**Six-axis collaborative robot arm: product brief**

**Who it is for**
- Small factories that load machines, pack and assemble beside people, without fences.
- They move the arm between jobs and teach it by hand.

**What it must do**
- Carry 6 kg, with its centre up to 50 mm beyond the tool face.
- Reach 914 mm from the shoulder axis to the last wrist axis.
- Turn ±360° at every joint: 150°/s at base and shoulder, 190°/s at the elbow, 260°/s at the three wrist joints.
- Repeat a position within ±0.05 mm.
- Weigh less than 20 kg, so that two people can move it easily.

**Working beside people**
- It notices contact with a person and stops.
- It holds its pose when power fails, and each joint can then be freed with hand tools.
- No cables outside the arm.

**Where it works**
- Indoors, 0 to 50 °C, IP54.
- About 250 W in normal running.

**What it must fit**
- Our stands: a round top of 180 mm, four M8 bolts on a 132 mm circle, and two 8 mm pins on the same circle, midway between bolts.
- Tools to ISO 9409-1-50-4-M6.
- At the tool: an eight-pole M8 socket with 24 V at 0.5 A, and a hand-guiding button.
- Our cabinet, through one cable: 48 V at up to 15 A, a CAN pair, and a separate 48 V run line. The emergency stop cuts both supplies.

**Making and service**
- 600 arms a year.
- We are a robot builder with general machine tools. Arms are put together by hand on benches; there is no dedicated line.
- Each drive is tested before it goes into an arm, and can be exchanged on site with hand tools.

---

**What the stretched arm asks of each joint**

I split the reach into 418 mm of upper arm, 398 mm of forearm and 98 mm of wrist. The worst pose isn't quite the straight one. With the wrist turned so that the tool points partly outward, the load's centre lies √(98² + 139²) = 170 mm from the first wrist axis, so 986 mm from the shoulder.

The payload then gives 6 × 9.81 × 0.986 = 58 N m. My mass budget has 2.5 kg at the elbow, 1.2 kg in each wrist joint, 1.3 kg in the upper arm, 1.2 kg in the forearm with its bend and 0.3 kg at the tool. That is about 5.4 kg m about the shoulder, or 53 N m, so the shoulder holds 111 N m. The same sum gives the elbow about 52 N m and the first wrist joint 11 N m.

One joint size throughout would be simplest to make. But three 3.9 kg shoulder joints at the wrist add 2.7 × (0.816 + 0.816 + 0.872) × 9.81 = 66 N m in the same pose. The shoulder would then hold 177 N m, more than its own 133 N m lasting torque. I use three sizes: one for base and shoulder, one for the elbow, one for the wrist.

**A drive without play, with a hole through it**

A planetary gearbox with 3 arcminutes of backlash lets the tool move 0.8 mm at 914 mm, which rules it out. Strain wave sets have practically none and leave the middle open. I take sizes 25, 20 and 14, each with a crossed roller bearing that also carries the link.

| | Base, shoulder | Elbow | Wrist |
|---|---|---|---|
| Ratio | 120 | 100 | 100 |
| Lasting / peak, N m | 133 / 217 | 60 / 107 | 13.5 / 34 |
| Motor, N m | 1.4 | 0.75 | 0.25 |
| Motor speed needed / rated, rpm | 3,000 / 3,000 | 3,167 / 3,500 | 4,333 / 5,000 |
| Brake at the output, N m | 240 | 110 | 25 |

At 80% gear efficiency, the shoulder's hold takes 111 / (120 × 0.8) = 1.16 N m of its motor's 1.4, and the elbow's takes 0.65 of 0.75. Every brake holds at least twice its worst static load. The base bearing sees the shoulder's 217 N m peak as a tilting moment. I expect about 260 N m from a size 25 bearing, which the supplier must confirm.

Frameless motors sit on hollow C45 shafts. A second tube, fixed to the output, runs through each shaft and shields the wires from it. Behind the motor come the brake, two encoder rings under one read head, and the drive board. The output ring reads 19 bits, or 0.011 mm a step at 914 mm. It is absolute and counts turns, so no homing run is needed.

For contact I rely on motor current. Torque sensors in six joints would feel lighter touches, but they add a springy element to each. A 100 N push at 0.9 m is 90 N m at the shoulder, which the current shows clearly. A push close to the base has a short lever and shows far less. So the controller limits speed and spare torque, most tightly close to the base. Before release both limits are lowered until measured contact forces stay within ISO/TS 15066; that costs cycle time. If the current is too coarse for this, base and shoulder must get torque sensors by then, which the model doesn't have.

**Getting drives in and screws tight**

Drives built up piece by piece in the castings would have to be taken apart there for any repair. So each is a cartridge. It slides into a T-shaped housing from the output end, seats on an inner deck and is screwed down from the cap side.

Screws between joints could go through outside flanges, but those would have to stand out beyond the gear's 110 mm. Instead the output screws run lengthwise through the bearing ring, gear flange and output flange into the next link. Holes in the deck, notches in the drive and scallops in the board leave a straight way for the key. The shoulder housing stays at 117 mm. The price is that a joint must stand at a step of its screw circle, 30° or 45°, when it is bolted on. At the wrist, the 25 mm M3 screws have only 4.5 mm of thread in the next link, so tightening must be controlled.

At the shoulder's output, twelve M4 on a 102 mm circle pass 217 N m by friction. That needs 217 / 0.051 = 4.3 kN; at about 4 kN of preload each and a friction of 0.15 they give 7.2 kN.

**Links that pass each other**

An elbow with both links in one plane stops when they touch. I set the forearm's axis 109 mm beside the upper arm's, through a cast bend. The long links could be cast in one with their housings, but such pieces are awkward to core and to turn over on a machine. Separate housings let base and shoulder share one casting, and all three wrist joints another.

Housings, bend and long links are cored sand castings in A356, with walls of 3 to 3.6 mm and 1.5 mm left on machined faces. Six patterns serve 600 arms. Pressure dies would need slides for three openings in each housing, too much tooling for 600 to 1,800 pieces a year. At the upper arm's 80 mm waist, 217 N m gives 217,000 / 15,800 = 14 MPa, so casting sets the wall, not strength.

Seam rings with a spigot on both sides centre the long links. Their screws are reached over the housing's rim and through holes in its back, which an adhesive film then covers. The forearm's root is screwed through the forearm with a long driver.

Base, tool flange, seam rings and most drive pieces are turned from 6061. Caps are moulded in PC-ABS, because their domed shape with screw pockets repeats 600 to 1,800 times a year. Three holes for the brake's key are then drilled square to each crown, so that their rubber plugs lie flat. Reducers, bearings, motors, brakes, encoders, shaft seals, rubber plugs and sockets are bought.

**Wires, heat and dirt**

All wiring runs inside, from board to board. The supply is shared by four AWG22 wires a pole as far as the elbow, at most 4 A each, and by thinner fused wires beyond. At each joint the loom twists over 128 to 212 mm of free length; its life at ±360° must be tested before release. The run line alone feeds the brakes, so cutting it closes them without software.

With IP54 there is no fan. A 3 mm aluminium plate leads the bridge's heat into the motor housing and on to the casting. Caps close on foam gaskets, and each turning seam has a rubber lip on a PTFE ring.

**Assembly and service**

Cartridges are built and calibrated on the bench. Empty housings are screwed to the long links, then cartridges, plates and boards go in and each joint is tested. The arm goes up from the base, looms are plugged, and caps close last. Base joint and last two wrist joints come off singly. The other three housings stay on their long links; the cartridge is drawn out once plate and board are off and the neighbour at its output is unbolted. Stators are bonded, so a burnt motor means a new motor housing too.

**Against the brief**

- Payload: met for lasting torque in the worst pose, with 111 of 133, 52 of 60 and 11 of 13.5 N m, provided the motors stay cool enough at 50 °C, which isn't shown yet.
- Reach: met, 418 + 398 + 98 = 914 mm.
- Speed: met on paper at elbow and wrist, but not shown at base and shoulder. Their motors need all of their rated 3,000 rpm and have no margin, so a sagging supply costs speed. The supplier must confirm that speed under load at the lowest voltage, or they need a faster winding. Beside people, the limits set for contact may allow less.
- Travel: every drive turns ±360°, but the target is missed at two joints. At the shoulder, the upper arm passes about 77 mm from the base's axis when it points straight down, so it strikes the stand's top, whose radius is 90 mm. At the elbow, the wrist meets the shoulder when the arm folds right up. There are no hard stops; the controller guards both, and keeps the tool off the forearm. With the upper arm set further out, the forearm would still meet the stand below its top, and the elbow would need another wrist layout. Would the buyer accept less travel at these two joints? I need the answer before release.
- Repeatability: to be tested.
- Mass: met, about 17.5 kg by budget.
- Contact: to be tested, above all close to the base.
- Power failure: met. The brakes hold. Someone pinned can't wait for a cap with three or four screws to come off, so each cap has three 5 mm holes over the brake's release screws, closed by rubber plugs. With the arm supported and the plugs prised out, a 2.5 mm key reaches up to 40 mm down through cap and board and gives each screw a turn and a half. The price is more places to seal.
- Cables: met, none outside.
- IP54, 0 to 50 °C and 250 W: to be tested. The access films, the 18 plugs in the caps and the motors' heat at 50 °C worry me most. Before release I must work out the windings' temperature under lasting torque; if it is too high, they need larger motors or a better path to the casting. A film or plug that leaks must become a cover with a gasket.
- Stand: met for bolts and size. Bolts and pins lie on the 132 mm circle. The foot reaches 79.5 mm from its axis at the socket, within the 90 mm radius. The 8 mm pin hole and slot have only the general ±0.2 mm so far, and need a proper fit on the drawing.
- Tool face, tool socket, guiding button and cabinet supply: met. The face has four M6 on 50 mm, the eight-pole M8 socket gets 24 V at 0.5 A, and the base socket's four contacts a pole carry at most 4 A each of their 5. The emergency stop cuts both supplies in the cabinet.
- Bench test and exchange on site: met, with the limits above.
- Volume: 600 a year suits the patterns and general machines.

design.py (build123d, millimetres) builds the pieces and their assembly, and ends with product, the parts list, where each made piece names the folder of its shop programs. Part 1 of 3:

FILE: design.py
"""Six-axis collaborative robot arm: 6 kg payload, 914 mm reach, six hollow servo joints in three sizes."""
import math
from dataclasses import dataclass, replace
from functools import cache

from build123d import *


# Links
SHOULDER_HEIGHT = 96
UPPER_ARM = 418
FOREARM = 398
WRIST_OFFSET = 122  # J5 beside J1
TOOL_OFFSET = 89  # J5 to the tool face

UPPER_ARM_ANGLE = 45
FOREARM_ANGLE = 134
WRIST_ANGLE = 1

# Sizes that all joints share
WALL = 3.5  # castings
STOCK = 1.5  # left on cast faces that are machined
CAST_FILLET = 2.2
RUN_OUT = 20  # skins and cores run past their end faces
LEAD_IN = 0.5
PLAY = 0.03  # off each spigot
CLOSE = 0.01  # off the spigots that centre the motor and the wave generator
SLIP = 0.02  # under bearing rings and hubs that slide on by hand
GRIP = 0.02  # of pressed pins and the wave generator; most bearing seats take half
BOND = 0.05  # adhesive gap, on the diameter
SPIGOT = 4  # it centres a link before the dowel enters
BAND = 4  # output face to the housing's face
SLIDE_RING = 1.5  # thickness of the white PTFE ring
BAND_COLLAR = (1, 1.5)  # wall and length of the housing's collar that carries the seal band
BAND_STRETCH, BAND_LIP = 1, 0.4  # on the diameter; bent back by the slide ring
DOWEL = 3  # ISO 2338
DOWEL_SEAT = DOWEL - GRIP
OUTPUT_DOWEL, DOWEL_PROUD, LINK_DOWEL = 6, 2.5, 10  # lengths
SLOT_LENGTH, SLOT_WIDTH, SLOT_DEPTH, SLOT_LEAD_IN = 5, DOWEL + 0.06, 4, 0.3  # the radial slot that a dowel enters
SLOT_OUT = 0.5  # its middle lies so far outside the dowel, away from the pilot bore
LINK_SCREW, LINK_SCREW_LENGTH = 4, 20
LINK_ACCESS = 7.5  # holes in a housing's back for link screws and their driver
COVER, COVER_LAP, COVER_ARC, COVER_CORNER = 0.5, 4, 100, 3  # the adhesive film over them
FLANGE_SCREW, FLANGE_SCREW_LENGTH, FLANGE_SINK, FLANGE_SINK_D = 2.5, 10, 2.7, 5.3  # the counterbore leaves the head more room than the hole leaves the shank
STACK_SCREW, STACK_THREAD = 3, 7.5  # brake, boards and caps
HORN_ANGLES = (0, 120, 240)  # of the motor housing
HORN_RELIEF = 0.3  # they pass the deck freely
LEDGE, TAB, TAB_FILLET = (4.4, 3.2), 5.6, 1.6  # each horn's ledge, either side of its screw, and the encoder's tab on it
ENCODER_SCREW, ENCODER_SCREW_LENGTH = 2.5, 8
ENCODER_GAP, SENSOR, HEAD_BOARD = 0.6, (3, 3, 0.9), 1
MOTOR_HUB, OUTPUT_HUB, TUBE_COLLAR = 7.5, 2.8, 0.4  # the encoder rings' hubs, and the collar under the output ring
RING_SCREW, RING_SCREW_LENGTH = 2, 2.5  # ISO 4026, two in each hub
MOTOR_RING_SCREWS, OUTPUT_RING_SCREWS = ((90, 180), -3.5), ((90, 180), 1.2)  # angles, and height over the tracks
CARRIER_WEB, CARRIER_LIP, HUB_WALL = 2, 1.6, 2
BRAKE_ANGLES = (85, 205, 325)
RELEASE_LENGTH, RELEASE_GAP, RELEASE_BOSS, RELEASE_HOLE = 12, 0.5, 4.5, 3.6  # the brake's release screws, and the board's holes for their key
PLUG_HOLE, PLUG_HEAD = 5, (8, 1)  # the cap's holes for that key, and the heads of their rubber plugs
MOTOR_LEAD_ANGLE, ENCODER_LEAD_ANGLE = 180, 320
STANDOFF_AF, STUD = 5.5, 6
BOARD = 1.6
HEAT_PLATE, TONGUE, PLATE_FILLET = 3, 25, 1.5  # its thickness, its width under the bridge, and its inside corners
SPACER = 3
SPACER_SHANK, SPACER_SHANK_LENGTH = 4.5, 2.5  # pressed into the heat plate
PLATE_PILOT, PLATE_WEB = 4.9, 2.1  # its holes over the heads of the encoder screws, and the least web beside them
GROMMET_HEAD, GROMMET_LAP, GROMMET_NECK = 1.5, 1.2, 3
GROMMET_FLAT_LAP = 0.6  # of the wrist grommet's head, beside the bus socket
SPRING_TRAVEL = 0.9  # of the wave spring until solid
BRAKE_PLATE, BRAKE_FOOT, BRAKE_SCREW_LENGTH = 2, 4, 10
ARMATURE_Z = BRAKE_PLATE + 2.4
BRAKE_HUB, BRAKE_FLOAT = 7.5, 1  # the disc's hub, and its least free way to either side
FLAT_PLAY = 0.1  # on the motor shaft's flats: the brake disc slides in it
GEAR_PILOT, GEAR_PLAY = 1.8, 0.01  # the ground collars that centre both gears on the output bearing
AIR_GAP = 0.6
REGISTER = 1.5  # front carrier into motor housing
SEAL_WIDTH = 4
SEAL_RELIEF = 0.08  # the shaft seal's track lies so far under the journal, within its h11: the bearing passes without touching
TUBE_HEAD = 1.2
GASKET, GASKET_GAP = 3, 2  # closed-cell foam
CAP_WALL = 2.2
CAP_FILLET = CAP_WALL / 2  # round the screw bosses, inside
CAP_EDGE = 7
CAP_DRAFT = 1
BEAD_OUT, BEAD_UP, BEAD_DOWN, BEAD_PLAY = 1.9, 4, 0.4, 0.4

# ISO 4762 and ISO 273: head, key, pitch, clearance hole
SCREWS = {2.5: (4.5, 2, 0.45, 2.9), 3: (5.5, 2.5, 0.5, 3.4), 4: (7, 3, 0.7, 4.5), 6: (10, 5, 1, 6.6), 8: (13, 6, 1.25, 9)}
PITCH = {d: row[2] for d, row in SCREWS.items()}
CLEAR = {d: row[3] for d, row in SCREWS.items()}


@dataclass(eq=False)
class Joint:
    """One size of joint. Its z runs from the output face to the cap, and its x into the branch."""
    name: str
    d: float  # housing
    axis: float  # output face to branch axis
    branch: float  # joint axis to branch face
    blend: float
    top: float  # branch axis to the cap's crown
    seam: float  # branch axis to the middle of the cap's seam
    slant: float  # of that seam
    crown: float  # radius of the cap's top
    tilt: float  # of the cap's top
    cap_angles: tuple
    notch: float  # width of the cap's screw notches
    ring: float  # width of the chrome-plated seam ring
    pilot: float  # bore of the branch
    flange: float  # thickness of the branch flange
    link_circle: float
    link_angles: tuple  # where a straight driver passes over the cap's rim or under the deck
    count: int  # screws at each face
    screw: float
    circle: float  # output screws and cap screws
    clock: float  # first output screw on the next link
    access_angle: float  # first access hole in the housing
    access: float
    output: float  # thickness of the output flange
    size: int  # strain wave unit, hat type
    ratio: int
    gear_d: float
    hat: float
    race: float  # width of the crossed roller bearing
    roller_circle: float
    teeth_d: float
    spline_d: float
    spline_w: float
    spline_z: float  # back of the circular spline
    spline_circle: float
    web: float  # of the front carrier
    motor_flange: float
    deck: float  # the housing's wall that carries the drive
    motor: tuple  # outside, stator bore, rotor bore, stack, end winding, bare rim
    can_d: float  # motor housing
    bearing: tuple  # bore, outside, width
    front_fit: tuple  # grip and grade of the front bearing's journal, which holds the wave generator's thrust toward the cap
    seal_d: float
    nose: tuple  # of the motor shaft, and the outside of its seal
    spring: float  # wave washer as fitted
    back: float  # rear wall of the motor housing
    seat: float  # shaft ends
    flats: float
    circlip: tuple  # DIN 471: groove, thickness
    bore: float  # clear for the wires
    tube_d: float
    tube_grip: float  # of the tube in the output flange
    tube_bearing: tuple  # bore, outside, width
    brake: tuple  # outside, height
    encoder: tuple  # motor ring, output ring
    release: float  # angle of the brake's first release screw
    brake_lead: float  # angle at which its wires leave
    stack_circle: float
    horn_bore: float
    horn: float  # half its width
    ledge_angle: float  # from its screw to its ledge's
    plate_d: float
    bridge: float  # joint axis to the MOSFETs
    ear: float  # width of the heat plate's arms
    loom: float  # bore of the grommet that grips the loom
    post: float  # length of the cap posts
    board_d: float
    wire_gap: tuple  # the flat on the board that the loom passes: angle, distance
    lead_gap: float  # distance of the flats that the brake and encoder leads pass
    lengths: tuple  # of output, spline, motor and drive screws

    def __post_init__(self):
        self.r, self.branch_r, self.bore_r = self.d / 2, self.d / 2 - 0.5, self.gear_d / 2 + 0.5
        self.step = 360 / self.count
        self.race_z = self.output + self.hat + self.race
        self.web_z = self.spline_z + self.web
        self.deck_z = self.web_z - REGISTER + self.motor_flange
        self.bearing_z = self.spline_z + SEAL_WIDTH + 1.5
        self.rotor_z = self.bearing_z + self.bearing[2] + 1
        self.stack_z = self.rotor_z + 2
        self.stack_end = self.stack_z + self.motor[3]
        self.back_z = self.stack_end + self.motor[4] + 1
        self.brake_z = self.back_z + self.back
        self.brake_end = self.brake_z + self.brake[1]
        self.cam_z, self.cam_end = self.spline_z - self.spline_w - 1, self.spline_z - 0.5
        self.boss_z = self.output + 2 * SEAL_WIDTH
        self.shaft_z, self.nose_z = self.boss_z - SEAL_WIDTH + 0.5, self.cam_z - self.circlip[1] - 3.5
        self.track_z = self.brake_end + 4.6
        self.journal_end, self.ring_z, self.shaft_end = self.brake_z - BRAKE_FLOAT, self.track_z - MOTOR_HUB, self.track_z - 2
        self.head_z = self.track_z + ENCODER_GAP + SENSOR[2]
        self.carrier_z = self.head_z + HEAD_BOARD
        self.plate_z = self.carrier_z + CARRIER_WEB + 0.5
        self.post_z = self.plate_z + HEAT_PLATE
        self.tube_end = self.post_z + 0.4
        self.board_z = self.post_z + SPACER
        self.horn_r, self.ledge_angles = self.can_d / 2 - HORN_RELIEF, [a + self.ledge_angle for a in HORN_ANGLES]
        self.release_angles = [a + self.release for a in HORN_ANGLES]
        self.access_angles = self.angles(self.access_angle)
        between = self.angles(self.access_angle + self.step / 2)
        self.motor_angles = between[1::self.count // 2]
        self.drive_angles = [a for a in between if a not in self.motor_angles]
        self.flange_angles = self.angles(self.clock + self.step / 2)[1::self.count // 4]
        self.dowel_at = polar(self.link_circle / 2 - 1, self.step / 4 + 0.5)

    def angles(self, first=0):
        return [first + k * self.step for k in range(self.count)]


def polar(r, angle, z=0):
    return Vector(r * math.cos(math.radians(angle)), r * math.sin(math.radians(angle)), z)


def circle(d, angles, z=0):
    return [polar(d / 2, a, z) for a in angles]


SHOULDER = Joint(
    "Shoulder", d=117, axis=64, branch=69, blend=6, top=72.5, seam=41, slant=20, crown=700, tilt=3, cap_angles=(45, 135, 225, 315), notch=9, ring=4.5,
    pilot=86, flange=8, link_circle=97, link_angles=(0, 25, 50, 130, 155, 180, 205, 230, 310, 335),
    count=12, screw=4, circle=102, clock=15, access_angle=0, access=7.5, output=5,
    size=25, ratio=120, gear_d=110, hat=3.3, race=18.7, roller_circle=88, teeth_d=63.5, spline_d=85, spline_w=10, spline_z=39, spline_circle=77,
    web=5, motor_flange=5.5, deck=8, motor=(85, 63, 51, 13, 5.5, 2.2), can_d=92, bearing=(40, 52, 7), front_fit=(0.015, "js5"), seal_d=47, nose=(35, 42), spring=1.5, back=10,
    seat=38, flats=36.4, circlip=(36, 1.75), bore=27, tube_d=30, tube_grip=0.06, tube_bearing=(30, 37, 4), brake=(72, 17), encoder=(58, 44),
    release=30, brake_lead=103, stack_circle=80, horn_bore=73, horn=6.5, ledge_angle=15, plate_d=72, bridge=34.5, ear=16,
    loom=3.8, post=12, board_d=100, wire_gap=(-22, 43), lead_gap=46, lengths=(35, 20, 12, 20))
ELBOW = Joint(
    "Elbow", d=97, axis=56, branch=62, blend=6, top=66, seam=33.5, slant=22, crown=600, tilt=3, cap_angles=(45, 135, 225, 315), notch=9, ring=4.5,
    pilot=68, flange=7, link_circle=79, link_angles=SHOULDER.link_angles,
    count=12, screw=3, circle=84, clock=1, access_angle=0, access=6, output=4,
    size=20, ratio=100, gear_d=90, hat=3, race=17, roller_circle=72, teeth_d=50.8, spline_d=70, spline_w=8.5, spline_z=33.5, spline_circle=62,
    web=5, motor_flange=5, deck=6, motor=(70, 51, 40, 10, 5, 2), can_d=76, bearing=(30, 42, 7), front_fit=(GRIP / 2, "js6"), seal_d=37, nose=(25, 32), spring=1.5, back=10,
    seat=28, flats=26, circlip=(26.6, 1.5), bore=18, tube_d=20, tube_grip=0.05, tube_bearing=(20, 27, 4), brake=(60, 14), encoder=(46, 34),
    release=30, brake_lead=101, stack_circle=67, horn_bore=61, horn=5.5, ledge_angle=15, plate_d=58, bridge=26.5, ear=13,
    loom=2.6, post=10, board_d=83, wire_gap=(-24, 36), lead_gap=38, lengths=(30, 20, 10, 16))
WRIST = Joint(
    "Wrist", d=77, axis=48, branch=50, blend=5.5, top=56, seam=22, slant=28, crown=300, tilt=5, cap_angles=(0, 125, 235), notch=6.5, ring=3.5,
    pilot=50, flange=7, link_circle=59, link_angles=(0, 50, 130, 180, 230, 310),
    count=8, screw=3, circle=64, clock=23.5, access_angle=22.5, access=6.8, output=4,
    size=14, ratio=100, gear_d=70, hat=2.4, race=14.1, roller_circle=53, teeth_d=35.6, spline_d=50, spline_w=6, spline_z=27.5, spline_circle=44,
    web=4, motor_flange=4.5, deck=6, motor=(50, 35, 26, 8, 4, 1.6), can_d=55, bearing=(20, 27, 4), front_fit=(GRIP / 2, "js6"), seal_d=26, nose=(18, 24), spring=1.2, back=6.5,
    seat=19, flats=18.1, circlip=(18, 1.2), bore=13, tube_d=15, tube_grip=0.04, tube_bearing=(15, 21, 4), brake=(41, 12), encoder=(38, 28),
    release=100, brake_lead=280, stack_circle=49, horn_bore=43, horn=4, ledge_angle=20, plate_d=43, bridge=20, ear=6.5,
    loom=2, post=10, board_d=65, wire_gap=(-36, 28), lead_gap=28, lengths=(25, 16, 10, 16))
# The seam at the forearm's root: its screws stand close, so that a long driver reaches them through the forearm
ROOT = replace(WRIST, name="Forearm", pilot=30, flange=10, link_circle=39, link_angles=tuple(WRIST.angles()))
ROOT.dowel_at = polar(ROOT.link_circle / 2, ROOT.step / 2)

# Base
BASE_D, BASE_PLATE = 150, 19
BASE_HEIGHT = SHOULDER_HEIGHT - SHOULDER.axis
BASE_FLOOR = 4.5
BASE_CLOCK = 45  # of J1's screw circle
FOOT_CIRCLE, FOOT_BOLT, FOOT_ANGLES = 132, 8, (45, 135, 225, 315)
FOOT_POCKET, FOOT_POCKET_DEPTH = 15.5, 5  # for ISO 7092 washers
FOOT_PIN, FOOT_PIN_DEPTH, FOOT_PIN_SLOT = 8, 9, 11
INLET_Z, INLET_THREAD, INLET_PITCH, INLET_THREAD_LENGTH = 10, 15, 1, 10  # M15 x 1, of a size 2 push-pull socket
INLET_HEAD, INLET_PROUD, INLET_FLANGE = 15, 5.5, (18, 1.2)
INLET_MOUTH, INLET_MOUTH_DEPTH, INLET_CONTACT = 12, 10, 0.9
INLET_POLES = circle(7.4, range(0, 360, 45)) + circle(3, range(45, 360, 90))  # supply outside; signals and earth inside
INLET_ROOM, INLET_WAY = 19, 10  # depth of the tap drill, and the wire way behind it
INLET_X = 1 - BASE_D / 2  # the flat under the socket
EARTH_AT, EARTH_SCREW = (0, 26), 4

# Long links: distance from the lower seam ring, diameter
UPPER_ARM_LENGTH = UPPER_ARM - SHOULDER.branch - SHOULDER.ring - ELBOW.branch - ELBOW.ring
UPPER_ARM_ROWS = ((0, 115.5), (28, 111), (65, 99), (102, 86), (140, 80), (176, 82), (213, 88), (250, 93), (UPPER_ARM_LENGTH, 95.5))
BEND_REACH = 64.5  # J3 to the forearm's seam ring
BEND_RISE = SHOULDER.branch + SHOULDER.axis - ELBOW.axis - WRIST_OFFSET + WRIST.axis + WRIST.branch
BEND_FULLNESS = 2.4  # of its back; 2 would be an ellipse
BEND_FOOT = 11
FOREARM_LENGTH = FOREARM - BEND_REACH - 2 * WRIST.ring - WRIST.branch
FOREARM_ROWS = ((0, 75.5), (FOREARM_LENGTH / 4, 66.5), (FOREARM_LENGTH / 2, 63), (FOREARM_LENGTH * 3 / 4, 66.5), (FOREARM_LENGTH, 75.5))
LINK_FLANGE, LINK_TAPER, LINK_THREAD = 16, 16, 11
MOUNT, MOUNT_ANGLE = (10, 6, 3.5), WRIST.step / 2  # cable tie mounts

# Tool flange, ISO 9409-1-50-4-M6
TOOL_LENGTH = TOOL_OFFSET - WRIST.axis
TOOL_BOSS, TOOL_BOSS_HEIGHT = 63, 6.5
TOOL_RECESS, TOOL_RECESS_DEPTH = 31.5, 6.2
TOOL_CIRCLE, TOOL_SCREW, TOOL_THREAD, TOOL_ANGLES, TOOL_PIN = 50, 6, 8, (45, 135, 225, 315), 6
TOOL_POCKET = 27.5
TOOL_SIDE_Z, TOOL_SIDE_SEAT = -22, 37  # button, lamp and socket
BUTTON_ANGLE, LAMP_ANGLE, SOCKET_ANGLE = 270, 226, 90
BUTTON = (12, 10, 0.75)  # head, thread, pitch
LAMP = (4, 3)  # head, shank
SOCKET = (11, 8, 0.5)  # M8 socket, IEC 61076-2-104
SIDE_THREAD_LENGTH = 8
TOOL_BOARD_D, TOOL_BOARD_CIRCLE, TOOL_BOARD_ANGLES, TOOL_BOARD_THREAD = 48, 32, (0, 180), 4.2

UP = (Align.CENTER, Align.CENTER, Align.MIN)
DOWN = (Align.CENTER, Align.CENTER, Align.MAX)
X, Y, Z = Vector(1, 0, 0), Vector(0, 1, 0), Vector(0, 0, 1)


def chamfered(section):
    """The corners (r, z) of a section; a third number chamfers that corner."""
    corners = []
    for k, (r, z, *size) in enumerate(section):
        for other in (section[k - 1], section[(k + 1) % len(section)]) if size else ():
            share = size[0] / math.dist((r, z), other[:2])
            corners.append((r + (other[0] - r) * share, z + (other[1] - z) * share))
        if not size:
            corners.append((r, z))
    return corners


def turned(section):
    with BuildPart() as body:
        with BuildSketch(Plane.XZ):
            Polygon(*chamfered(section), align=None)
        revolve(axis=Axis.Z)
    return body.part


def ring_section(inside, outside, z0, z1):
    return [(inside / 2, z0), (outside / 2, z0), (outside / 2, z1), (inside / 2, z1)]


def radial(d, angles, z=0):
    """Places on a circle, each with its x pointing outward."""
    return [Rot(0, 0, a) * Pos(d / 2, 0, z) for a in angles]


def blind_thread(d, depth):
    """A tapped hole below z = 0, drilled three pitches deeper."""
    core, bottom = (d - PITCH[d]) / 2, -depth - 3 * PITCH[d]
    return turned([(0, 0), (0, bottom), (core, bottom), (core, -depth), (d / 2, -depth), (d / 2, 0)])


def mouth(d, depth):
    """A bore below z = 0 with its lead-in."""
    return turned([(0, 0), (0, -depth), (d / 2, -depth), (d / 2, -LEAD_IN), (d / 2 + LEAD_IN, 0)])


def slot_middle(dowel_at):
    return dowel_at + dowel_at.normalized() * SLOT_OUT


def dowel_slot(j, side=1):
    """It clocks the link and leaves the centring to the pilot. It lies below z = 0, or above it if side is -1."""
    face = Plane(slot_middle(j.dowel_at), x_dir=j.dowel_at, z_dir=Z * side)
    with BuildPart() as slot:
        with BuildSketch(face):
            SlotOverall(SLOT_LENGTH, SLOT_WIDTH)
        extrude(amount=-SLOT_DEPTH)
        with BuildSketch(face):
            SlotOverall(SLOT_LENGTH + 2 * SLOT_LEAD_IN, SLOT_WIDTH + 2 * SLOT_LEAD_IN)
        extrude(amount=-2 * SLOT_LEAD_IN, taper=45)
    return slot.part


def branch_face(j):
    return Plane((j.branch, 0, j.axis), x_dir=Z, z_dir=X)


def seam_plane(j, lift=0):
    return Plane((0, 0, j.axis + j.seam + lift), x_dir=X.rotate(Axis.Y, -j.slant), z_dir=Z.rotate(Axis.Y, -j.slant))


def screw_seat_r(j):
    """The spot face behind a branch flange."""
    return j.link_circle / 2 + 4


SEAT_WIDTH = 4
BEND_FACE = Plane((BEND_REACH, 0, BEND_RISE), x_dir=Z, z_dir=X)


# ---------------------------------------------------------------- castings

@cache
def housing_skin(j):
    with BuildPart() as skin:
        with Locations((0, 0, -RUN_OUT)):
            Cylinder(j.r, j.axis + j.top + 2 * RUN_OUT, align=UP, rotation=(0, 0, 180))
        with BuildSketch(branch_face(j).offset(RUN_OUT)):
            Circle(j.branch_r)
        extrude(amount=-j.branch - RUN_OUT)
        fillet([e for e in skin.edges() if e.geom_type not in (GeomType.CIRCLE, GeomType.LINE)], j.blend)
    return skin.part


@cache
def housing_room(j):
    """The hollow as cast"""
    with BuildPart() as room:
        with Locations((0, 0, -RUN_OUT)):
            Cylinder(j.bore_r - STOCK, j.axis + j.top + 2 * RUN_OUT, align=UP, rotation=(0, 0, 180))
        with BuildSketch(branch_face(j).offset(-j.branch)):
            Circle(j.branch_r - WALL)
        extrude(amount=j.branch - j.flange - STOCK)
        fillet(room.faces().sort_by(Axis.X)[-1].edges(), CAST_FILLET)
        with Locations((0, 0, j.deck_z - STOCK)):
            Cylinder(j.d, j.deck + 2 * STOCK, align=UP, mode=Mode.SUBTRACT)
            Cylinder(j.can_d / 2 - STOCK, j.deck + 2 * STOCK, align=UP)
        with BuildSketch(branch_face(j).offset(RUN_OUT)):
            Circle(j.pilot / 2 - STOCK)
        extrude(amount=-RUN_OUT - j.flange - SEAT_WIDTH)
    return room.part


def link_access(j):
    """The link screws that lie behind the housing's back wall, in the branch's face."""
    return [at for at in circle(j.link_circle, j.link_angles) if at.X < 0]


@cache
def make_housing(j, linked):
    face = branch_face(j)
    with BuildPart() as housing:
        add(housing_skin(j))
        split(bisect_by=Plane.XY.offset(BAND))
        split(bisect_by=face, keep=Keep.BOTTOM)
        split(bisect_by=seam_plane(j), keep=Keep.BOTTOM)
        add(housing_room(j), mode=Mode.SUBTRACT)
        add(turned(ring_section(2 * (j.bore_r + BAND_COLLAR[0]), 2 * j.branch, 0, BAND + BAND_COLLAR[1])), mode=Mode.SUBTRACT)
        # the drive enters from the output end and seats on the deck
        Cylinder(j.bore_r, j.deck_z, align=UP, rotation=(0, 0, 180), mode=Mode.SUBTRACT)
        with Locations((0, 0, j.deck_z + j.deck)):
            Cylinder(j.bore_r, j.d, align=UP, rotation=(0, 0, 180), mode=Mode.SUBTRACT)
        with Locations(Pos(0, 0, j.deck_z) * Rot(180, 0, 0)):
            add(mouth(j.can_d, j.deck), mode=Mode.SUBTRACT)
        with Locations(circle(j.circle, j.access_angles + j.motor_angles, j.deck_z)):
            Cylinder(j.access / 2, j.deck, align=UP, mode=Mode.SUBTRACT)
        with Locations(circle(j.circle, j.drive_angles, j.deck_z)):
            Cylinder(CLEAR[j.screw] / 2, j.deck, align=UP, mode=Mode.SUBTRACT)
        # the branch takes a link by plain holes, or the next joint in threads
        with Locations(face):
            add(mouth(j.pilot, j.flange + STOCK + 0.5), mode=Mode.SUBTRACT)
            add(dowel_slot(j), mode=Mode.SUBTRACT)
            if linked:
                with Locations((0, 0, -j.flange)):
                    Cylinder(screw_seat_r(j), SEAT_WIDTH, align=DOWN, mode=Mode.SUBTRACT)
                with Locations(circle(j.link_circle, j.link_angles)):
                    Cylinder(CLEAR[LINK_SCREW] / 2, j.flange, align=DOWN, mode=Mode.SUBTRACT)
                with Locations([at - Z * j.branch for at in link_access(j)]):
                    Cylinder(LINK_ACCESS / 2, j.d, align=DOWN, mode=Mode.SUBTRACT)
            else:
                with Locations(circle(j.circle, j.angles(j.clock))):
                    add(blind_thread(j.screw, j.flange + STOCK + 1.5), mode=Mode.SUBTRACT)
    return housing.part


def make_shoulder_housing():
    return make_housing(SHOULDER, linked=False)


def make_shoulder_link_housing():
    return make_housing(SHOULDER, linked=True)


def make_elbow_housing():
    return make_housing(ELBOW, linked=True)


def make_wrist_housing():
    return make_housing(WRIST, linked=False)


def make_wrist_link_housing():
    return make_housing(WRIST, linked=True)


def cover_edges(j):
    heights, lap = [j.axis + at.X for at in link_access(j)], LINK_ACCESS / 2 + COVER_LAP
    return round(min(heights) - lap), round(max(heights) + lap)


@cache
def make_access_cover(j):
    with BuildPart() as cover:
        with BuildSketch(Plane.XZ):
            Polygon(*ring_section(j.d, j.d + 2 * COVER, *cover_edges(j)), align=None)
        revolve(axis=Axis.Z, revolution_arc=COVER_ARC)
        fillet(cover.edges().sort_by(SortBy.LENGTH)[:4], COVER_CORNER)
    return cover.part


def make_shoulder_access_cover():
    return make_access_cover(SHOULDER)


def make_elbow_access_cover():
    return make_access_cover(ELBOW)


def make_wrist_access_cover():
    return make_access_cover(WRIST)


def link_ends(length):
    """The two end faces of a long link, with z pointing into it."""
    return Plane.XY, Plane((0, 0, length), x_dir=X, z_dir=-Z)


@cache
def link_skin(rows):
    with BuildPart() as skin:
        with BuildSketch(Plane.XZ):
            with BuildLine():
                waist = Spline([(d / 2, z) for z, d in rows])
                Polyline(waist @ 1, (0, rows[-1][0]), (0, 0), waist @ 0)
            make_face()
        revolve(axis=Axis.Z)
    return skin.part


@cache
def link_room(rows, low, high):
    """The hollow as cast: an even wall that thickens into a flange at each end"""
    length, waist = rows[-1][0], Edge.make_spline([Vector(d / 2, z) for z, d in rows])
    end = 1 - (LINK_FLANGE + LINK_TAPER) / length
    start = (low.flange + STOCK + 0.2) / length if low is ROOT else 1 - end
    r0, r1 = low.pilot / 2 - STOCK, high.pilot / 2 - STOCK
    with BuildPart() as room:
        with BuildSketch(Plane.XZ):
            with BuildLine():
                wall = Spline([waist @ (start + (end - start) * k / 10) - X * (WALL + 0.1) for k in range(11)])
                Polyline(wall @ 1, (r1, length - LINK_FLANGE), (r1, length + 2 * RUN_OUT), (0, length + 2 * RUN_OUT),
                         (0, -2 * RUN_OUT), (r0, -2 * RUN_OUT), (r0, min(LINK_FLANGE, (wall @ 0).Y)), wall @ 0)
            make_face()
            if low is ROOT:
                fillet(vertices().sort_by_distance(wall @ 0)[0], CAST_FILLET)
        revolve(axis=Axis.Z)
    return room.part


def make_link(rows, low, high):
    with BuildPart() as link:
        add(link_skin(rows))
        add(link_room(rows, low, high), mode=Mode.SUBTRACT)
        for j, face in zip((low, high), link_ends(rows[-1][0])):
            with Locations(face):
                add(dowel_slot(j, -1), mode=Mode.SUBTRACT)
                if j is ROOT:
                    add(mouth(j.pilot, j.flange), rotation=(180, 0, 0), mode=Mode.SUBTRACT)
                    with Locations((0, 0, j.flange)):
                        Cylinder(screw_seat_r(j), SEAT_WIDTH, align=UP, mode=Mode.SUBTRACT)
                    with Locations(circle(j.link_circle, j.link_angles)):
                        Cylinder(CLEAR[LINK_SCREW] / 2, j.flange, align=UP, mode=Mode.SUBTRACT)
                    continue
                add(mouth(j.pilot, SPIGOT + 1), rotation=(180, 0, 0), mode=Mode.SUBTRACT)
                with Locations(circle(j.link_circle, j.link_angles)):
                    add(blind_thread(LINK_SCREW, LINK_THREAD), rotation=(180, 0, 0), mode=Mode.SUBTRACT)
    return link.part


def make_upper_arm():
    return make_link(UPPER_ARM_ROWS, SHOULDER, ELBOW)


def make_forearm():
    return make_link(FOREARM_ROWS, ROOT, WRIST)


@cache
def bend_body(wall):
    """Circles that fan out from the elbow's face to the forearm's, between a tight throat and a full back."""
    with BuildPart() as body:
        for angle in range(0, 91, 10):
            c, s = math.cos(math.radians(angle)), math.sin(math.radians(angle))
            full = (abs(c) ** BEND_FULLNESS + s ** BEND_FULLNESS) ** (-1 / BEND_FULLNESS)
            throat = Vector(BEND_REACH - (BEND_REACH - ELBOW.branch_r) * c, 0, (BEND_RISE - WRIST.branch_r) * s)
            back = Vector(BEND_REACH - (BEND_REACH + ELBOW.branch_r) * c * full, 0, (BEND_RISE + WRIST.branch_r) * s * full)
            with BuildSketch(Plane((throat + back) / 2, x_dir=throat - back, z_dir=(throat - back).cross(Y))):
                Circle((throat - back).length / 2 - wall)
        loft()
    return body.part


@cache
def bend_room():
    """The hollow as cast"""
    with BuildPart() as room:
        add(bend_body(WALL))
        split(bisect_by=Plane.XY.offset(BEND_FOOT))
        split(bisect_by=BEND_FACE.offset(-ROOT.flange), keep=Keep.BOTTOM)
        fillet(room.faces().filter_by(GeomType.PLANE).edges(), CAST_FILLET)
        with Locations((0, 0, -RUN_OUT)):
            Cylinder(ELBOW.pilot / 2 - STOCK, RUN_OUT + BEND_FOOT + 1, align=UP)
        with BuildSketch(BEND_FACE.offset(RUN_OUT)):
            Circle(ROOT.pilot / 2 - STOCK)
        extrude(amount=-RUN_OUT - ROOT.flange - 1)
    return room.part


def make_elbow_bend():
    with BuildPart() as bend:
        add(bend_body(0))
        add(bend_room(), mode=Mode.SUBTRACT)
        with Locations(Rot(180, 0, 0)):
            add(mouth(ELBOW.pilot, SPIGOT + 1), mode=Mode.SUBTRACT)
            with Locations(circle(ELBOW.circle, ELBOW.angles(ELBOW.clock))):
                add(blind_thread(ELBOW.screw, ELBOW.flange), mode=Mode.SUBTRACT)
            add(dowel_slot(ELBOW), mode=Mode.SUBTRACT)
        with Locations(BEND_FACE):
            add(mouth(ROOT.pilot, SPIGOT + 1), mode=Mode.SUBTRACT)
            with Locations(circle(ROOT.link_circle, ROOT.link_angles)):
                Cylinder(LINK_SCREW / 2, ROOT.flange, align=DOWN, mode=Mode.SUBTRACT)
            add(dowel_slot(ROOT), mode=Mode.SUBTRACT)
    return bend.part


# ---------------------------------------------------------------- base, seam rings, tool flange

def base_section():
    pilot = SHOULDER.pilot / 2
    return [(0, 0), (BASE_D / 2, 0, 1), (BASE_D / 2, BASE_PLATE, 1), (SHOULDER.r, BASE_PLATE), (SHOULDER.r, BASE_HEIGHT, LEAD_IN),
            (pilot, BASE_HEIGHT, LEAD_IN), (pilot, BASE_FLOOR), (0, BASE_FLOOR)]


def make_base():
    inlet = Plane((INLET_X, 0, INLET_Z), z_dir=-X)
    with BuildPart() as base:
        add(turned(base_section()))
        with Locations(EARTH_AT):
            Hole(EARTH_SCREW / 2)
        with Locations(Pos(0, 0, BASE_HEIGHT) * Rot(0, 0, BASE_CLOCK)):
            with Locations(circle(SHOULDER.circle, SHOULDER.angles(SHOULDER.clock))):
                add(blind_thread(SHOULDER.screw, SHOULDER.flange + 2), mode=Mode.SUBTRACT)
            add(dowel_slot(SHOULDER), mode=Mode.SUBTRACT)
        # four M8 bolts to the stand, their heads and washers in open pockets
        with BuildSketch(Plane.XY.offset(BASE_PLATE - FOOT_POCKET_DEPTH)):
            with Locations(radial(FOOT_CIRCLE + FOOT_POCKET, FOOT_ANGLES)):
                SlotCenterToCenter(FOOT_POCKET, FOOT_POCKET)
        extrude(amount=BASE_HEIGHT, mode=Mode.SUBTRACT)
        with Locations(circle(FOOT_CIRCLE, FOOT_ANGLES)):
            Hole(CLEAR[FOOT_BOLT] / 2)
        # the stand's two pins, one in a hole and one in a slot
        with BuildSketch():
            with Locations((0, -FOOT_CIRCLE / 2)):
                Circle(FOOT_PIN / 2)
            with Locations((0, FOOT_CIRCLE / 2)):
                SlotOverall(FOOT_PIN_SLOT, FOOT_PIN, rotation=90)
        extrude(amount=FOOT_PIN_DEPTH, mode=Mode.SUBTRACT)
        # seat, thread and wire way of the socket
        split(bisect_by=inlet, keep=Keep.BOTTOM)
        with Locations(inlet):
            Cylinder(INLET_THREAD / 2, INLET_THREAD_LENGTH + 2, align=DOWN, mode=Mode.SUBTRACT)
            Cylinder((INLET_THREAD - INLET_PITCH) / 2, INLET_ROOM, align=DOWN, mode=Mode.SUBTRACT)
            Cylinder(INLET_WAY / 2, BASE_D / 4, align=DOWN, mode=Mode.SUBTRACT)
    return base.part


def seam_bore_r(j):
    return j.pilot / 2 - 2.5


def seam_ring_section(j):
    pilot, bore = (j.pilot - PLAY) / 2, seam_bore_r(j)
    return [(bore, -SPIGOT, LEAD_IN), (pilot, -SPIGOT, LEAD_IN), (pilot, 0), (j.branch_r, 0, 0.3), (j.branch_r, j.ring, 0.3), (pilot, j.ring),
            (pilot, j.ring + SPIGOT, LEAD_IN), (bore, j.ring + SPIGOT, LEAD_IN)]


@cache
def make_seam_ring(j):
    with BuildPart() as ring:
        add(turned(seam_ring_section(j)))
        with Locations(circle(j.link_circle, j.link_angles)):
            Hole(CLEAR[LINK_SCREW] / 2)
        with Locations(j.dowel_at):
            Hole(DOWEL_SEAT / 2)
    return ring.part


def make_shoulder_seam_ring():
    return make_seam_ring(SHOULDER)


def make_elbow_seam_ring():
    return make_seam_ring(ELBOW)


def make_forearm_seam_ring():
    return make_seam_ring(ROOT)


def make_wrist_seam_ring():
    return make_seam_ring(WRIST)


def tool_section():
    step, pilot, floor = TOOL_BOSS_HEIGHT - TOOL_LENGTH, WRIST.pilot / 2, TOOL_RECESS_DEPTH - TOOL_LENGTH
    return [(0, floor), (TOOL_RECESS / 2, floor), (TOOL_RECESS / 2, -TOOL_LENGTH, LEAD_IN), (TOOL_BOSS / 2, -TOOL_LENGTH, LEAD_IN), (TOOL_BOSS / 2, step),
            (WRIST.r, step, 1), (WRIST.r, 0, LEAD_IN), (pilot, 0, LEAD_IN), (pilot, -TOOL_POCKET), (0, -TOOL_POCKET)]


def tool_side(angle):
    return Plane(polar(TOOL_SIDE_SEAT, angle, TOOL_SIDE_Z), x_dir=Z, z_dir=polar(1, angle))


def make_tool_flange():
    with BuildPart() as flange:
        add(turned(tool_section()))
        with Locations(circle(WRIST.circle, WRIST.angles(WRIST.clock))):
            add(blind_thread(WRIST.screw, WRIST.flange), mode=Mode.SUBTRACT)
        add(dowel_slot(WRIST), mode=Mode.SUBTRACT)
        with Locations(circle(TOOL_CIRCLE, TOOL_ANGLES, -TOOL_LENGTH)):
            add(blind_thread(TOOL_SCREW, TOOL_THREAD), rotation=(180, 0, 0), mode=Mode.SUBTRACT)
        with Locations((TOOL_CIRCLE / 2, 0, -TOOL_LENGTH)):
            Cylinder(TOOL_PIN / 2, TOOL_RECESS_DEPTH, align=UP, mode=Mode.SUBTRACT)
        with Locations(circle(TOOL_BOARD_CIRCLE, TOOL_BOARD_ANGLES, -TOOL_POCKET)):
            add(blind_thread(STACK_SCREW, TOOL_BOARD_THREAD), mode=Mode.SUBTRACT)
        for angle, (head, thread, pitch) in ((BUTTON_ANGLE, BUTTON), (SOCKET_ANGLE, SOCKET)):
            with Locations(tool_side(angle)):
                Cylinder(head / 2 + 0.5, 3, align=UP, mode=Mode.SUBTRACT)
                Cylinder(thread / 2, SIDE_THREAD_LENGTH + 1.5, align=DOWN, mode=Mode.SUBTRACT)
                Cylinder(round(thread - pitch, 1) / 2, TOOL_SIDE_SEAT / 2, align=DOWN, mode=Mode.SUBTRACT)
        with Locations(tool_side(LAMP_ANGLE)):
            Cylinder(LAMP[0] / 2 + 0.1, 3, align=UP, mode=Mode.SUBTRACT)
            Cylinder(LAMP[1] / 2, TOOL_SIDE_SEAT / 2, align=DOWN, mode=Mode.SUBTRACT)
    return flange.part


# ---------------------------------------------------------------- caps and seals

def crown_centre(j):
    return Z * (j.axis + j.top) - Z.rotate(Axis.Y, -j.tilt) * j.crown


def release_ways(j):
    """Places on the cap's crown over the brake's release screws, each with its z square to the crown."""
    centre, ways = crown_centre(j), []
    for at in circle(j.stack_circle, j.release_angles):
        aside = Vector(at.X - centre.X, at.Y - centre.Y, 0)
        out = aside + Z * math.sqrt(j.crown ** 2 - aside.length ** 2)
        ways.append(Location(Plane(centre + out, z_dir=out.normalized())))
    return ways


def cap_dome(j, inset):
    """A drafted drum under a crown that leans away from the branch."""
    low = j.axis + j.seam - j.r * math.tan(math.radians(j.slant)) - 5
    centre = crown_centre(j)
    with BuildPart() as dome:
        with Locations((0, 0, low)):
            Cone(j.r - inset + 0.1, j.r - inset + 0.1 - j.d * math.tan(math.radians(CAP_DRAFT)), j.d, align=UP)
        with Locations(centre):
            Sphere(j.crown - inset, rotation=(90, 0, 0), mode=Mode.INTERSECT)
        fillet(dome.faces().filter_by(GeomType.SPHERE).edges(), CAP_EDGE - inset)
    return dome.part


def cap_notches(j, width, z):
    with BuildPart() as notches:
        with BuildSketch(Plane.XY.offset(z)):
            with Locations(radial(j.circle + 12, j.cap_angles)):
                SlotCenterToCenter(12, width)
        extrude(amount=20, taper=-2)
    return notches.part


@cache
def cap_outside(j):
    with BuildPart() as cap:
        # the bead laps over the housing's rim and hides the gasket
        with Locations((0, 0, j.axis + j.seam)):
            Cone(j.r + BEAD_OUT + 0.4, j.r + BEAD_OUT - 0.4, 70)
        split(bisect_by=seam_plane(j, BEAD_UP), keep=Keep.BOTTOM)
        fillet(cap.edges().filter_by(GeomType.ELLIPSE), 0.9)
        add(cap_dome(j, 0))
        split(bisect_by=seam_plane(j, -BEAD_DOWN))
        add(cap_notches(j, j.notch, j.post_z + j.post + CAP_WALL), mode=Mode.SUBTRACT)
    return cap.part


@cache
def cap_room(j):
    with BuildPart() as dome:
        add(cap_dome(j, CAP_WALL))
        add(cap_notches(j, j.notch + 1.6 * CAP_WALL, j.post_z + j.post), mode=Mode.SUBTRACT)
        fillet(dome.edges(Select.NEW).sort_by(SortBy.LENGTH)[-len(j.cap_angles):], CAP_FILLET)  # where each boss meets crown and drum
    with BuildPart() as room:
        Cylinder(j.r + BEAD_PLAY, 2 * j.d, align=UP)
        split(bisect_by=seam_plane(j).offset(GASKET_GAP), keep=Keep.BOTTOM)
        add(dome.part)
        with Locations(circle(j.circle, j.cap_angles, j.post_z + j.post)):
            Cylinder(CLEAR[STACK_SCREW] / 2, CAP_WALL, align=UP)
    return room.part


@cache
def make_cap(j):
    with BuildPart() as cap:
        add(cap_outside(j))
        add(cap_room(j), mode=Mode.SUBTRACT)
        with Locations(release_ways(j)):  # drilled after moulding
            Cylinder(PLUG_HOLE / 2, 4 * CAP_WALL, mode=Mode.SUBTRACT)
    return cap.part


def make_shoulder_cap():
    return make_cap(SHOULDER)


def make_elbow_cap():
    return make_cap(ELBOW)


def make_wrist_cap():
    return make_cap(WRIST)


def gasket_ellipses(j):
    stretch = 1 / math.cos(math.radians(j.slant))
    return (j.r * stretch - 0.2, j.r), (j.bore_r * stretch - 0.2, j.bore_r - 0.2)


@cache
def make_cap_gasket(j):
    outside, inside = gasket_ellipses(j)
    with BuildPart() as gasket:
        with BuildSketch():
            Ellipse(*outside)
            Ellipse(*inside, mode=Mode.SUBTRACT)
        extrude(amount=GASKET)
    return gasket.part


def make_shoulder_cap_gasket():
    return make_cap_gasket(SHOULDER)


def make_elbow_cap_gasket():
    return make_cap_gasket(ELBOW)


def make_wrist_cap_gasket():
    return make_cap_gasket(WRIST)


def slide_ring_section(j):
    return ring_section(j.gear_d + 0.2, j.d, 0, SLIDE_RING)


@cache
def make_slide_ring(j):
    return turned(slide_ring_section(j))


def make_shoulder_slide_ring():
    return make_slide_ring(SHOULDER)


def make_elbow_slide_ring():
    return make_slide_ring(ELBOW)


def make_wrist_slide_ring():
    return make_slide_ring(WRIST)


@cache
def make_seal_band(j):
    """Drawn as moulded. Stretched over the housing's collar it lies flush, and its thin lip, which leans outward, runs on the PTFE ring with about 0.08 N a millimetre."""
    outside = j.r - BAND_STRETCH / 2
    seat, back, root, tip = j.bore_r + BAND_COLLAR[0] - BAND_STRETCH / 2, BAND + BAND_COLLAR[1], BAND - 0.8, SLIDE_RING - BAND_LIP
    return turned([(seat, back), (seat, BAND), (seat - 0.8, BAND), (seat - 0.8, root - 0.2), (outside - 0.9, tip), (outside - 0.3, tip + 0.6),
                   (seat + 0.4, root - 0.2), (seat + 0.4, root), (outside, root), (outside, back)])


def make_shoulder_seal_band():
    return make_seal_band(SHOULDER)


def make_elbow_seal_band():
    return make_seal_band(ELBOW)


def make_wrist_seal_band():
    return make_seal_band(WRIST)


# ---------------------------------------------------------------- the drive's made pieces

def hat_bore(j):
    return j.roller_circle + 1


def hat_collar(j):
    return hat_bore(j) + 3


def tube_seat(j):
    return j.tube_d + 1


def output_flange_section(j):
    pilot, hat, seat, rim = (j.pilot - PLAY) / 2, (hat_bore(j) - PLAY) / 2, tube_seat(j) / 2, j.gear_d / 2
    seal, relief, floor = j.nose[1] / 2, j.nose[0] / 2 + 1, j.boss_z - SEAL_WIDTH
    return [(seat + 1.6, -SPIGOT), (pilot, -SPIGOT, LEAD_IN), (pilot, 0), (rim, 0, 0.3), (rim, j.output, 0.3), (hat, j.output), (hat, j.output + 1.5, LEAD_IN),
            (seal + HUB_WALL, j.output + 1.5), (seal + HUB_WALL, j.boss_z, 0.3), (seal, j.boss_z, LEAD_IN), (seal, floor), (relief, floor), (relief, floor - 1),
            (seat, floor - 1), (seat, TUBE_HEAD - SPIGOT, 0.3), (seat + 1.6, TUBE_HEAD - SPIGOT)]


@cache
def make_output_flange(j):
    with BuildPart() as flange:
        add(turned(output_flange_section(j)))
        with Locations(circle(j.circle, j.angles(j.clock))):
            Hole(CLEAR[j.screw] / 2)
        with Locations(circle(j.circle - 1, j.flange_angles)):
            Hole(CLEAR[FLANGE_SCREW] / 2)
            Cylinder(FLANGE_SINK_D / 2, FLANGE_SINK, align=UP, mode=Mode.SUBTRACT)
        with Locations(j.dowel_at):
            Hole(DOWEL_SEAT / 2)
    return flange.part


def make_shoulder_output_flange():
    return make_output_flange(SHOULDER)


def make_elbow_output_flange():
    return make_output_flange(ELBOW)


def make_wrist_output_flange():
    return make_output_flange(WRIST)


def cable_tube_section(j):
    """The collar near its end seats the output encoder ring, and passes through the motor shaft."""
    seat, head, tube = (tube_seat(j) + j.tube_grip) / 2, tube_seat(j) / 2 + 1.2, (j.tube_d - SLIP) / 2
    return [(j.bore / 2, -SPIGOT, 1), (head, -SPIGOT), (head, TUBE_HEAD - SPIGOT), (seat, TUBE_HEAD - SPIGOT), (seat, j.output + 1.5), (tube, j.output + 3),
            (tube, j.shaft_end - 0.2), (tube + TUBE_COLLAR, j.track_z - 1), (tube + TUBE_COLLAR, j.track_z), (tube, j.track_z), (tube, j.tube_end, 0.3),
            (j.bore / 2, j.tube_end, 0.3)]


@cache
def make_cable_tube(j):
    return turned(cable_tube_section(j))


def make_shoulder_cable_tube():
    return make_cable_tube(SHOULDER)


def make_elbow_cable_tube():
    return make_cable_tube(ELBOW)


def make_wrist_cable_tube():
    return make_cable_tube(WRIST)


def bearing_lip(bearing):
    """The bore of a shoulder that touches the outer ring only."""
    bore, outside, _ = bearing
    return outside - (outside - bore) * 0.4


def register_d(j):
    return j.motor[0] + 4


def front_carrier_section(j):
    front, rim, seat, lip = j.spline_z - 3.5, j.gear_d / 2, (j.bearing[1] + SLIP) / 2, min(bearing_lip(j.bearing), j.seal_d - 2) / 2
    register, top = (register_d(j) - CLOSE) / 2, j.bearing_z + j.bearing[2]
    return [((j.spline_d + CLOSE) / 2, front, LEAD_IN), (rim, front, 0.3), (rim, j.web_z - REGISTER, 0.3), (register, j.web_z - REGISTER), (register, j.web_z, 0.3),
            (seat + 3, j.web_z), (seat + 3, top, LEAD_IN), (seat, top, 0.3), (seat, j.bearing_z), (bearing_lip(j.bearing) / 2 + 0.1, j.bearing_z), (lip, j.bearing_z - 0.5),
            (lip, j.spline_z + SEAL_WIDTH), (j.seal_d / 2, j.spline_z + SEAL_WIDTH), (j.seal_d / 2, j.spline_z, LEAD_IN), ((j.spline_d + CLOSE) / 2, j.spline_z)]


def access_notches(j):
    """Ways for the output screws and their driver."""
    with BuildPart() as notches:
        with BuildSketch():
            with Locations(radial(j.circle + 8, j.access_angles)):
                SlotCenterToCenter(8, j.access)
        extrude(amount=j.deck_z)
    return notches.part


@cache
def make_front_carrier(j):
    with BuildPart() as carrier:
        add(turned(front_carrier_section(j)))
        add(access_notches(j), mode=Mode.SUBTRACT)
        with Locations(circle(j.spline_circle, j.angles(j.access_angle + j.step / 2), j.web_z)):
            Hole(CLEAR[j.screw] / 2)
        with Locations(circle(j.circle, j.drive_angles + j.motor_angles, j.web_z)):
            Hole(j.screw / 2)
    return carrier.part


def make_shoulder_front_carrier():
    return make_front_carrier(SHOULDER)


def make_elbow_front_carrier():
    return make_front_carrier(ELBOW)


def make_wrist_front_carrier():
    return make_front_carrier(WRIST)

def motor_housing_section(j):
    front, stator, can, seat = j.web_z - REGISTER, (j.motor[0] + BOND) / 2, (j.can_d - PLAY) / 2, (j.bearing[1] + SLIP) / 2
    register, room, floor = register_d(j) / 2, j.motor[0] / 2 - j.motor[5] + 1, j.back_z + j.bearing[2] + j.spring
    lip = bearing_lip(j.bearing) / 2
    return [(register, front, 0.3), (j.gear_d / 2, front, 0.3), (j.gear_d / 2, j.deck_z, 0.3), (can, j.deck_z), (can, j.brake_z - 2), (j.horn_r, j.brake_z - 1),
            (j.horn_r, j.plate_z, 0.3), (j.horn_bore / 2, j.plate_z, 0.3), (j.horn_bore / 2, j.brake_z), (lip, j.brake_z), (lip, floor), (seat, floor),
            (seat, j.back_z, 0.3), (room, j.back_z), (room, j.stack_end), (stator, j.stack_end), (stator, j.web_z + 0.2, LEAD_IN), (register, j.web_z + 0.2)]


def lead_notch(j):
    """Radius at which the phase leads leave the winding, and the width of their notch."""
    return (j.motor[0] / 2 - j.motor[5] + j.motor[1] / 2 + 1.3) / 2 + 1, 8 if j is WRIST else 11


@cache
def make_motor_housing(j):
    at, width = lead_notch(j)
    with BuildPart() as can:
        add(turned(motor_housing_section(j)))
        add(access_notches(j), mode=Mode.SUBTRACT)
        with Locations(circle(j.circle, j.drive_angles + j.motor_angles, j.deck_z)):
            Hole(CLEAR[j.screw] / 2)
        # three horns stand round the brake: the heat plate is screwed to their ends, and the encoder to a ledge beside each
        with BuildSketch(Plane.XY.offset(j.brake_z)):
            sides = [Vector(r, LEDGE[1]).rotate(Axis.Z, j.ledge_angle) for r in (j.seat / 2, j.can_d)]
            sides += [Vector(r, -j.horn).rotate(Axis.Z, HORN_ANGLES[1]) for r in (j.can_d, j.seat / 2)]
            with Locations(radial(0, HORN_ANGLES)):
                Polygon(*sides, align=None)
        extrude(amount=j.plate_z, mode=Mode.SUBTRACT)
        with Locations(radial(j.stack_circle, j.ledge_angles, j.head_z)):
            Box(20, 2 * LEDGE[0], 10, align=UP, mode=Mode.SUBTRACT)
            add(blind_thread(ENCODER_SCREW, STACK_THREAD), mode=Mode.SUBTRACT)
        with Locations(circle(j.stack_circle, HORN_ANGLES, j.plate_z) + circle(j.stack_circle, BRAKE_ANGLES, j.brake_z)):
            add(blind_thread(STACK_SCREW, STACK_THREAD), mode=Mode.SUBTRACT)
        with BuildSketch(Plane.XY.offset(j.brake_z)):
            with Locations(radial(2 * at + width, [MOTOR_LEAD_ANGLE])):
                SlotCenterToCenter(width, width)
        extrude(amount=-j.back - 2, mode=Mode.SUBTRACT)
    return can.part


def make_shoulder_motor_housing():
    return make_motor_housing(SHOULDER)


def make_elbow_motor_housing():
    return make_motor_housing(ELBOW)


def make_wrist_motor_housing():
    return make_motor_housing(WRIST)


def shaft_seats(j):
    """The motor shaft's ground rounds: diameter, from, to. Both seal tracks are hardened."""
    front, rear = j.bearing[0] + j.front_fit[0], j.bearing[0] + GRIP / 2
    return {"nose seal": (j.nose[0], j.shaft_z, j.nose_z), "cam": (j.seat + GRIP, j.nose_z + 1.5, j.cam_end),
            "shaft seal": (j.bearing[0] - SEAL_RELIEF, j.cam_end, j.bearing_z - 1), "front bearing": (front, j.bearing_z - 1, j.rotor_z - 1),
            "rotor": (j.motor[2] - BOND, j.rotor_z, j.stack_end + 2), "rear bearing": (rear, j.back_z, j.journal_end),
            "encoder ring": (j.nose[0] - SLIP, j.ring_z, j.shaft_end)}


def motor_shaft_section(j):
    nose, cam, track, front, rotor, rear, tail = (d / 2 for d, _, _ in shaft_seats(j).values())
    bore, seat, collar, rotor_end = j.tube_d / 2 + 0.5, (j.seat - PLAY) / 2, j.bearing[0] / 2 + 1.1, j.stack_end + 2
    return [(bore, j.shaft_z, 0.2), (nose, j.shaft_z, LEAD_IN), (nose, j.nose_z), (cam, j.nose_z + 1.5), (cam, j.cam_end), (track, j.cam_end, 0.2),
            (track, j.bearing_z - 1), (front, j.bearing_z - 0.5), (front, j.rotor_z - 1),
            (collar, j.rotor_z - 1), (collar, j.rotor_z), (rotor, j.rotor_z, LEAD_IN), (rotor, rotor_end), (j.motor[2] / 2 + 0.8, rotor_end),
            (j.motor[2] / 2 + 0.8, rotor_end + 1.5), (collar, rotor_end + 1.5), (collar, j.back_z), (rear, j.back_z), (rear, j.journal_end, 0.3),
            (seat, j.journal_end), (seat, j.ring_z), (tail, j.ring_z), (tail, j.shaft_end, 0.3), (bore, j.shaft_end, 0.3)]


@cache
def make_motor_shaft(j):
    with BuildPart() as shaft:
        add(turned(motor_shaft_section(j)))
        add(turned(ring_section(j.circlip[0], j.seat + 1, j.cam_z - j.circlip[1] - 0.1, j.cam_z)), mode=Mode.SUBTRACT)
        # two flats at each end drive the wave generator and the brake
        for z, way in ((j.cam_end, DOWN), (j.journal_end, UP)):
            with Locations(radial(j.flats + 4, (0, 180), z)):
                Box(4, j.seat, 30, align=way, mode=Mode.SUBTRACT)
    return shaft.part


def make_shoulder_motor_shaft():
    return make_motor_shaft(SHOULDER)


def make_elbow_motor_shaft():
    return make_motor_shaft(ELBOW)


def make_wrist_motor_shaft():
    return make_motor_shaft(WRIST)


def carrier_hub_r(j):
    return j.tube_bearing[1] / 2 + HUB_WALL


def output_hub_r(j):
    return j.tube_d / 2 + RING_SCREW_LENGTH


def encoder_carrier_section(j):
    lip, seat, top = bearing_lip(j.tube_bearing) / 2, (j.tube_bearing[1] + SLIP) / 2, CARRIER_LIP + j.tube_bearing[2]
    relief = output_hub_r(j) + 0.5
    return [(lip, CARRIER_LIP / 2), (relief, CARRIER_LIP / 2), (relief, 0), (j.horn_r, 0), (j.horn_r, CARRIER_WEB), (carrier_hub_r(j), CARRIER_WEB),
            (carrier_hub_r(j), top, 0.3), (seat, top, 0.3), (seat, CARRIER_LIP), (lip, CARRIER_LIP)]


def encoder_outline(j, play):
    """A disc that the horns centre, with a tab on each ledge."""
    with BuildSketch() as outline:
        Circle((j.horn_bore - play) / 2)
        with Locations(radial(j.stack_circle, j.ledge_angles)):
            Rectangle(20, TAB)
        fillet([v for v in outline.vertices() if Vector(v).length < j.stack_circle / 2], TAB_FILLET)
        Circle(j.horn_r, mode=Mode.INTERSECT)
    return outline.sketch


@cache
def make_encoder_carrier(j):
    """Holds the ball bearing at the cable tube's end, bonded in against a lip, and backs the read head."""
    with BuildPart() as carrier:
        add(turned(encoder_carrier_section(j)))
        extrude(encoder_outline(j, PLAY), amount=10, mode=Mode.INTERSECT)
        with Locations(circle(j.stack_circle, j.ledge_angles)):
            Hole(CLEAR[ENCODER_SCREW] / 2)
    return carrier.part


def make_shoulder_encoder_carrier():
    return make_encoder_carrier(SHOULDER)


def make_elbow_encoder_carrier():
    return make_encoder_carrier(ELBOW)


def make_wrist_encoder_carrier():
    return make_encoder_carrier(WRIST)


def tongue_span(j):
    """From the heat plate's centre hole to beyond the MOSFETs."""
    return carrier_hub_r(j) + 1, j.bridge + 3


@cache
def make_heat_plate(j):
    """Leads the bridge's heat into the horns of the motor housing, and carries the board's spacers and the cap's posts. The heads of the encoder screws locate it."""
    hole, tip = tongue_span(j)
    horn, ledge = circle(j.stack_circle, (0, j.ledge_angle))
    with BuildPart() as plate:
        with BuildSketch():
            Circle(j.plate_d / 2)
            with Locations(radial(j.circle / 2, j.cap_angles)):
                SlotCenterToCenter(j.circle / 2, j.ear)
            with BuildSketch(mode=Mode.PRIVATE) as lobe:
                Polygon((0, 0), horn, ledge, align=None)
                offset(amount=max(j.horn, PLATE_PILOT / 2 + PLATE_WEB))
            with Locations(radial(0, HORN_ANGLES)):
                add(lobe.sketch)
            RectangleRounded(tip, TONGUE, 1, align=(Align.MAX, Align.CENTER))
            offset(amount=PLATE_FILLET)  # out and back: it rounds the inside corners
            offset(amount=-PLATE_FILLET)
            Circle(j.bore_r - 0.5, mode=Mode.INTERSECT)
            Circle(hole, mode=Mode.SUBTRACT)
        extrude(amount=HEAT_PLATE)
        with Locations(circle(j.stack_circle, HORN_ANGLES)):
            Hole(SPACER_SHANK / 2)
        with Locations(circle(j.circle, j.cap_angles)):
            Hole(STACK_SCREW / 2)
        with Locations(circle(j.stack_circle, j.ledge_angles)):
            Hole(PLATE_PILOT / 2)
    return plate.part


def make_shoulder_heat_plate():
    return make_heat_plate(SHOULDER)


def make_elbow_heat_plate():
    return make_heat_plate(ELBOW)


def make_wrist_heat_plate():
    return make_heat_plate(WRIST)


BOARD_HOLE, POST_NOTCH = 3.2, 7.2
BUS_PITCH, BUS_PEG = 2.5, 1.7  # Molex Nano-Fit sockets, placed by the middle between their two pegs
BUS_KEYS = {"J1": "natural", "J2": "black"}
# Where a fuse lies between a board's two bus sockets they differ in size, so that the looms can't be swapped
BUS_COLUMNS = {SHOULDER: {"centre": 6, "edge": 6}, ELBOW: {"centre": 4, "edge": 6}, WRIST: {"centre": 4, "edge": 5}}
# Sockets on the boards
CENTRE_ANGLE = {SHOULDER: 64, ELBOW: 64, WRIST: 45}
BUS_MOUTHS = {j: {"centre": angle + 180, "edge": 0} for j, angle in CENTRE_ANGLE.items()}
SOCKETS = {SHOULDER: {"centre": polar(34, CENTRE_ANGLE[SHOULDER]), "edge": Vector(7, -26), "motor": Vector(-42.5, 0)},
           ELBOW: {"centre": polar(26.5, CENTRE_ANGLE[ELBOW]), "edge": Vector(5, -20.5), "motor": Vector(-34.5, 0)},
           WRIST: {"centre": polar(20.7, CENTRE_ANGLE[WRIST]), "edge": Vector(3.5, -14.1), "motor": Vector(-27, 0)}}
# The brake and encoder sockets lie on top, above the housing's rim, and face out over a flat: its angle, and their place along it
LEAD_SOCKETS = {SHOULDER: {"brake": (105, 0), "encoder": (285, 0)}, ELBOW: {"brake": (105, -1), "encoder": (285, 0)}, WRIST: {"brake": (270, -4.6), "encoder": (270, 4)}}
TOOL_SOCKETS = {"bus": (0, -1), "tool": (0, 7), "button": (0, -9)}
RUN_LINE, FUSED_SUPPLY = "+48V_RUN", "+48V_OUT"
TOOL_SUPPLY, TOOL_BUS_NETS = "+48V_TOOL", ["+48V", "GND", "CANH", "CANL"]
MOTOR_NETS = ["PH_U", "PH_V", "PH_W"]
BRAKE_NETS = ["+48V_BRAKE", "BRAKE"]
ENCODER_NETS = ["+5V", "GND", "ENC_CLK", "ENC_DATA", "ENC_CS1", "ENC_CS2"]
TOOL_NETS = ["AI", "AO", "DI1", "DI2", "+24V", "DO1", "DO2", "GND"]
BUTTON_NETS = ["BUTTON", "GND"]


def bus_nets(columns, supply="+48V"):
    """The pins of a bus plug: one wire in each, and the data pair one above the other. An odd last column stays empty."""
    power = [supply, "GND"] * (columns // 2 - 1)
    return [*power, "CANH", RUN_LINE, *[None] * (columns % 2), *power, "CANL"]


def lead_mouth(j, unit, out=0, z=0):
    """A point before the brake's or the encoder's socket, so far out from the board's edge."""
    angle, along = LEAD_SOCKETS[j][unit]
    return Vector(j.lead_gap + out, along, z).rotate(Axis.Z, angle)
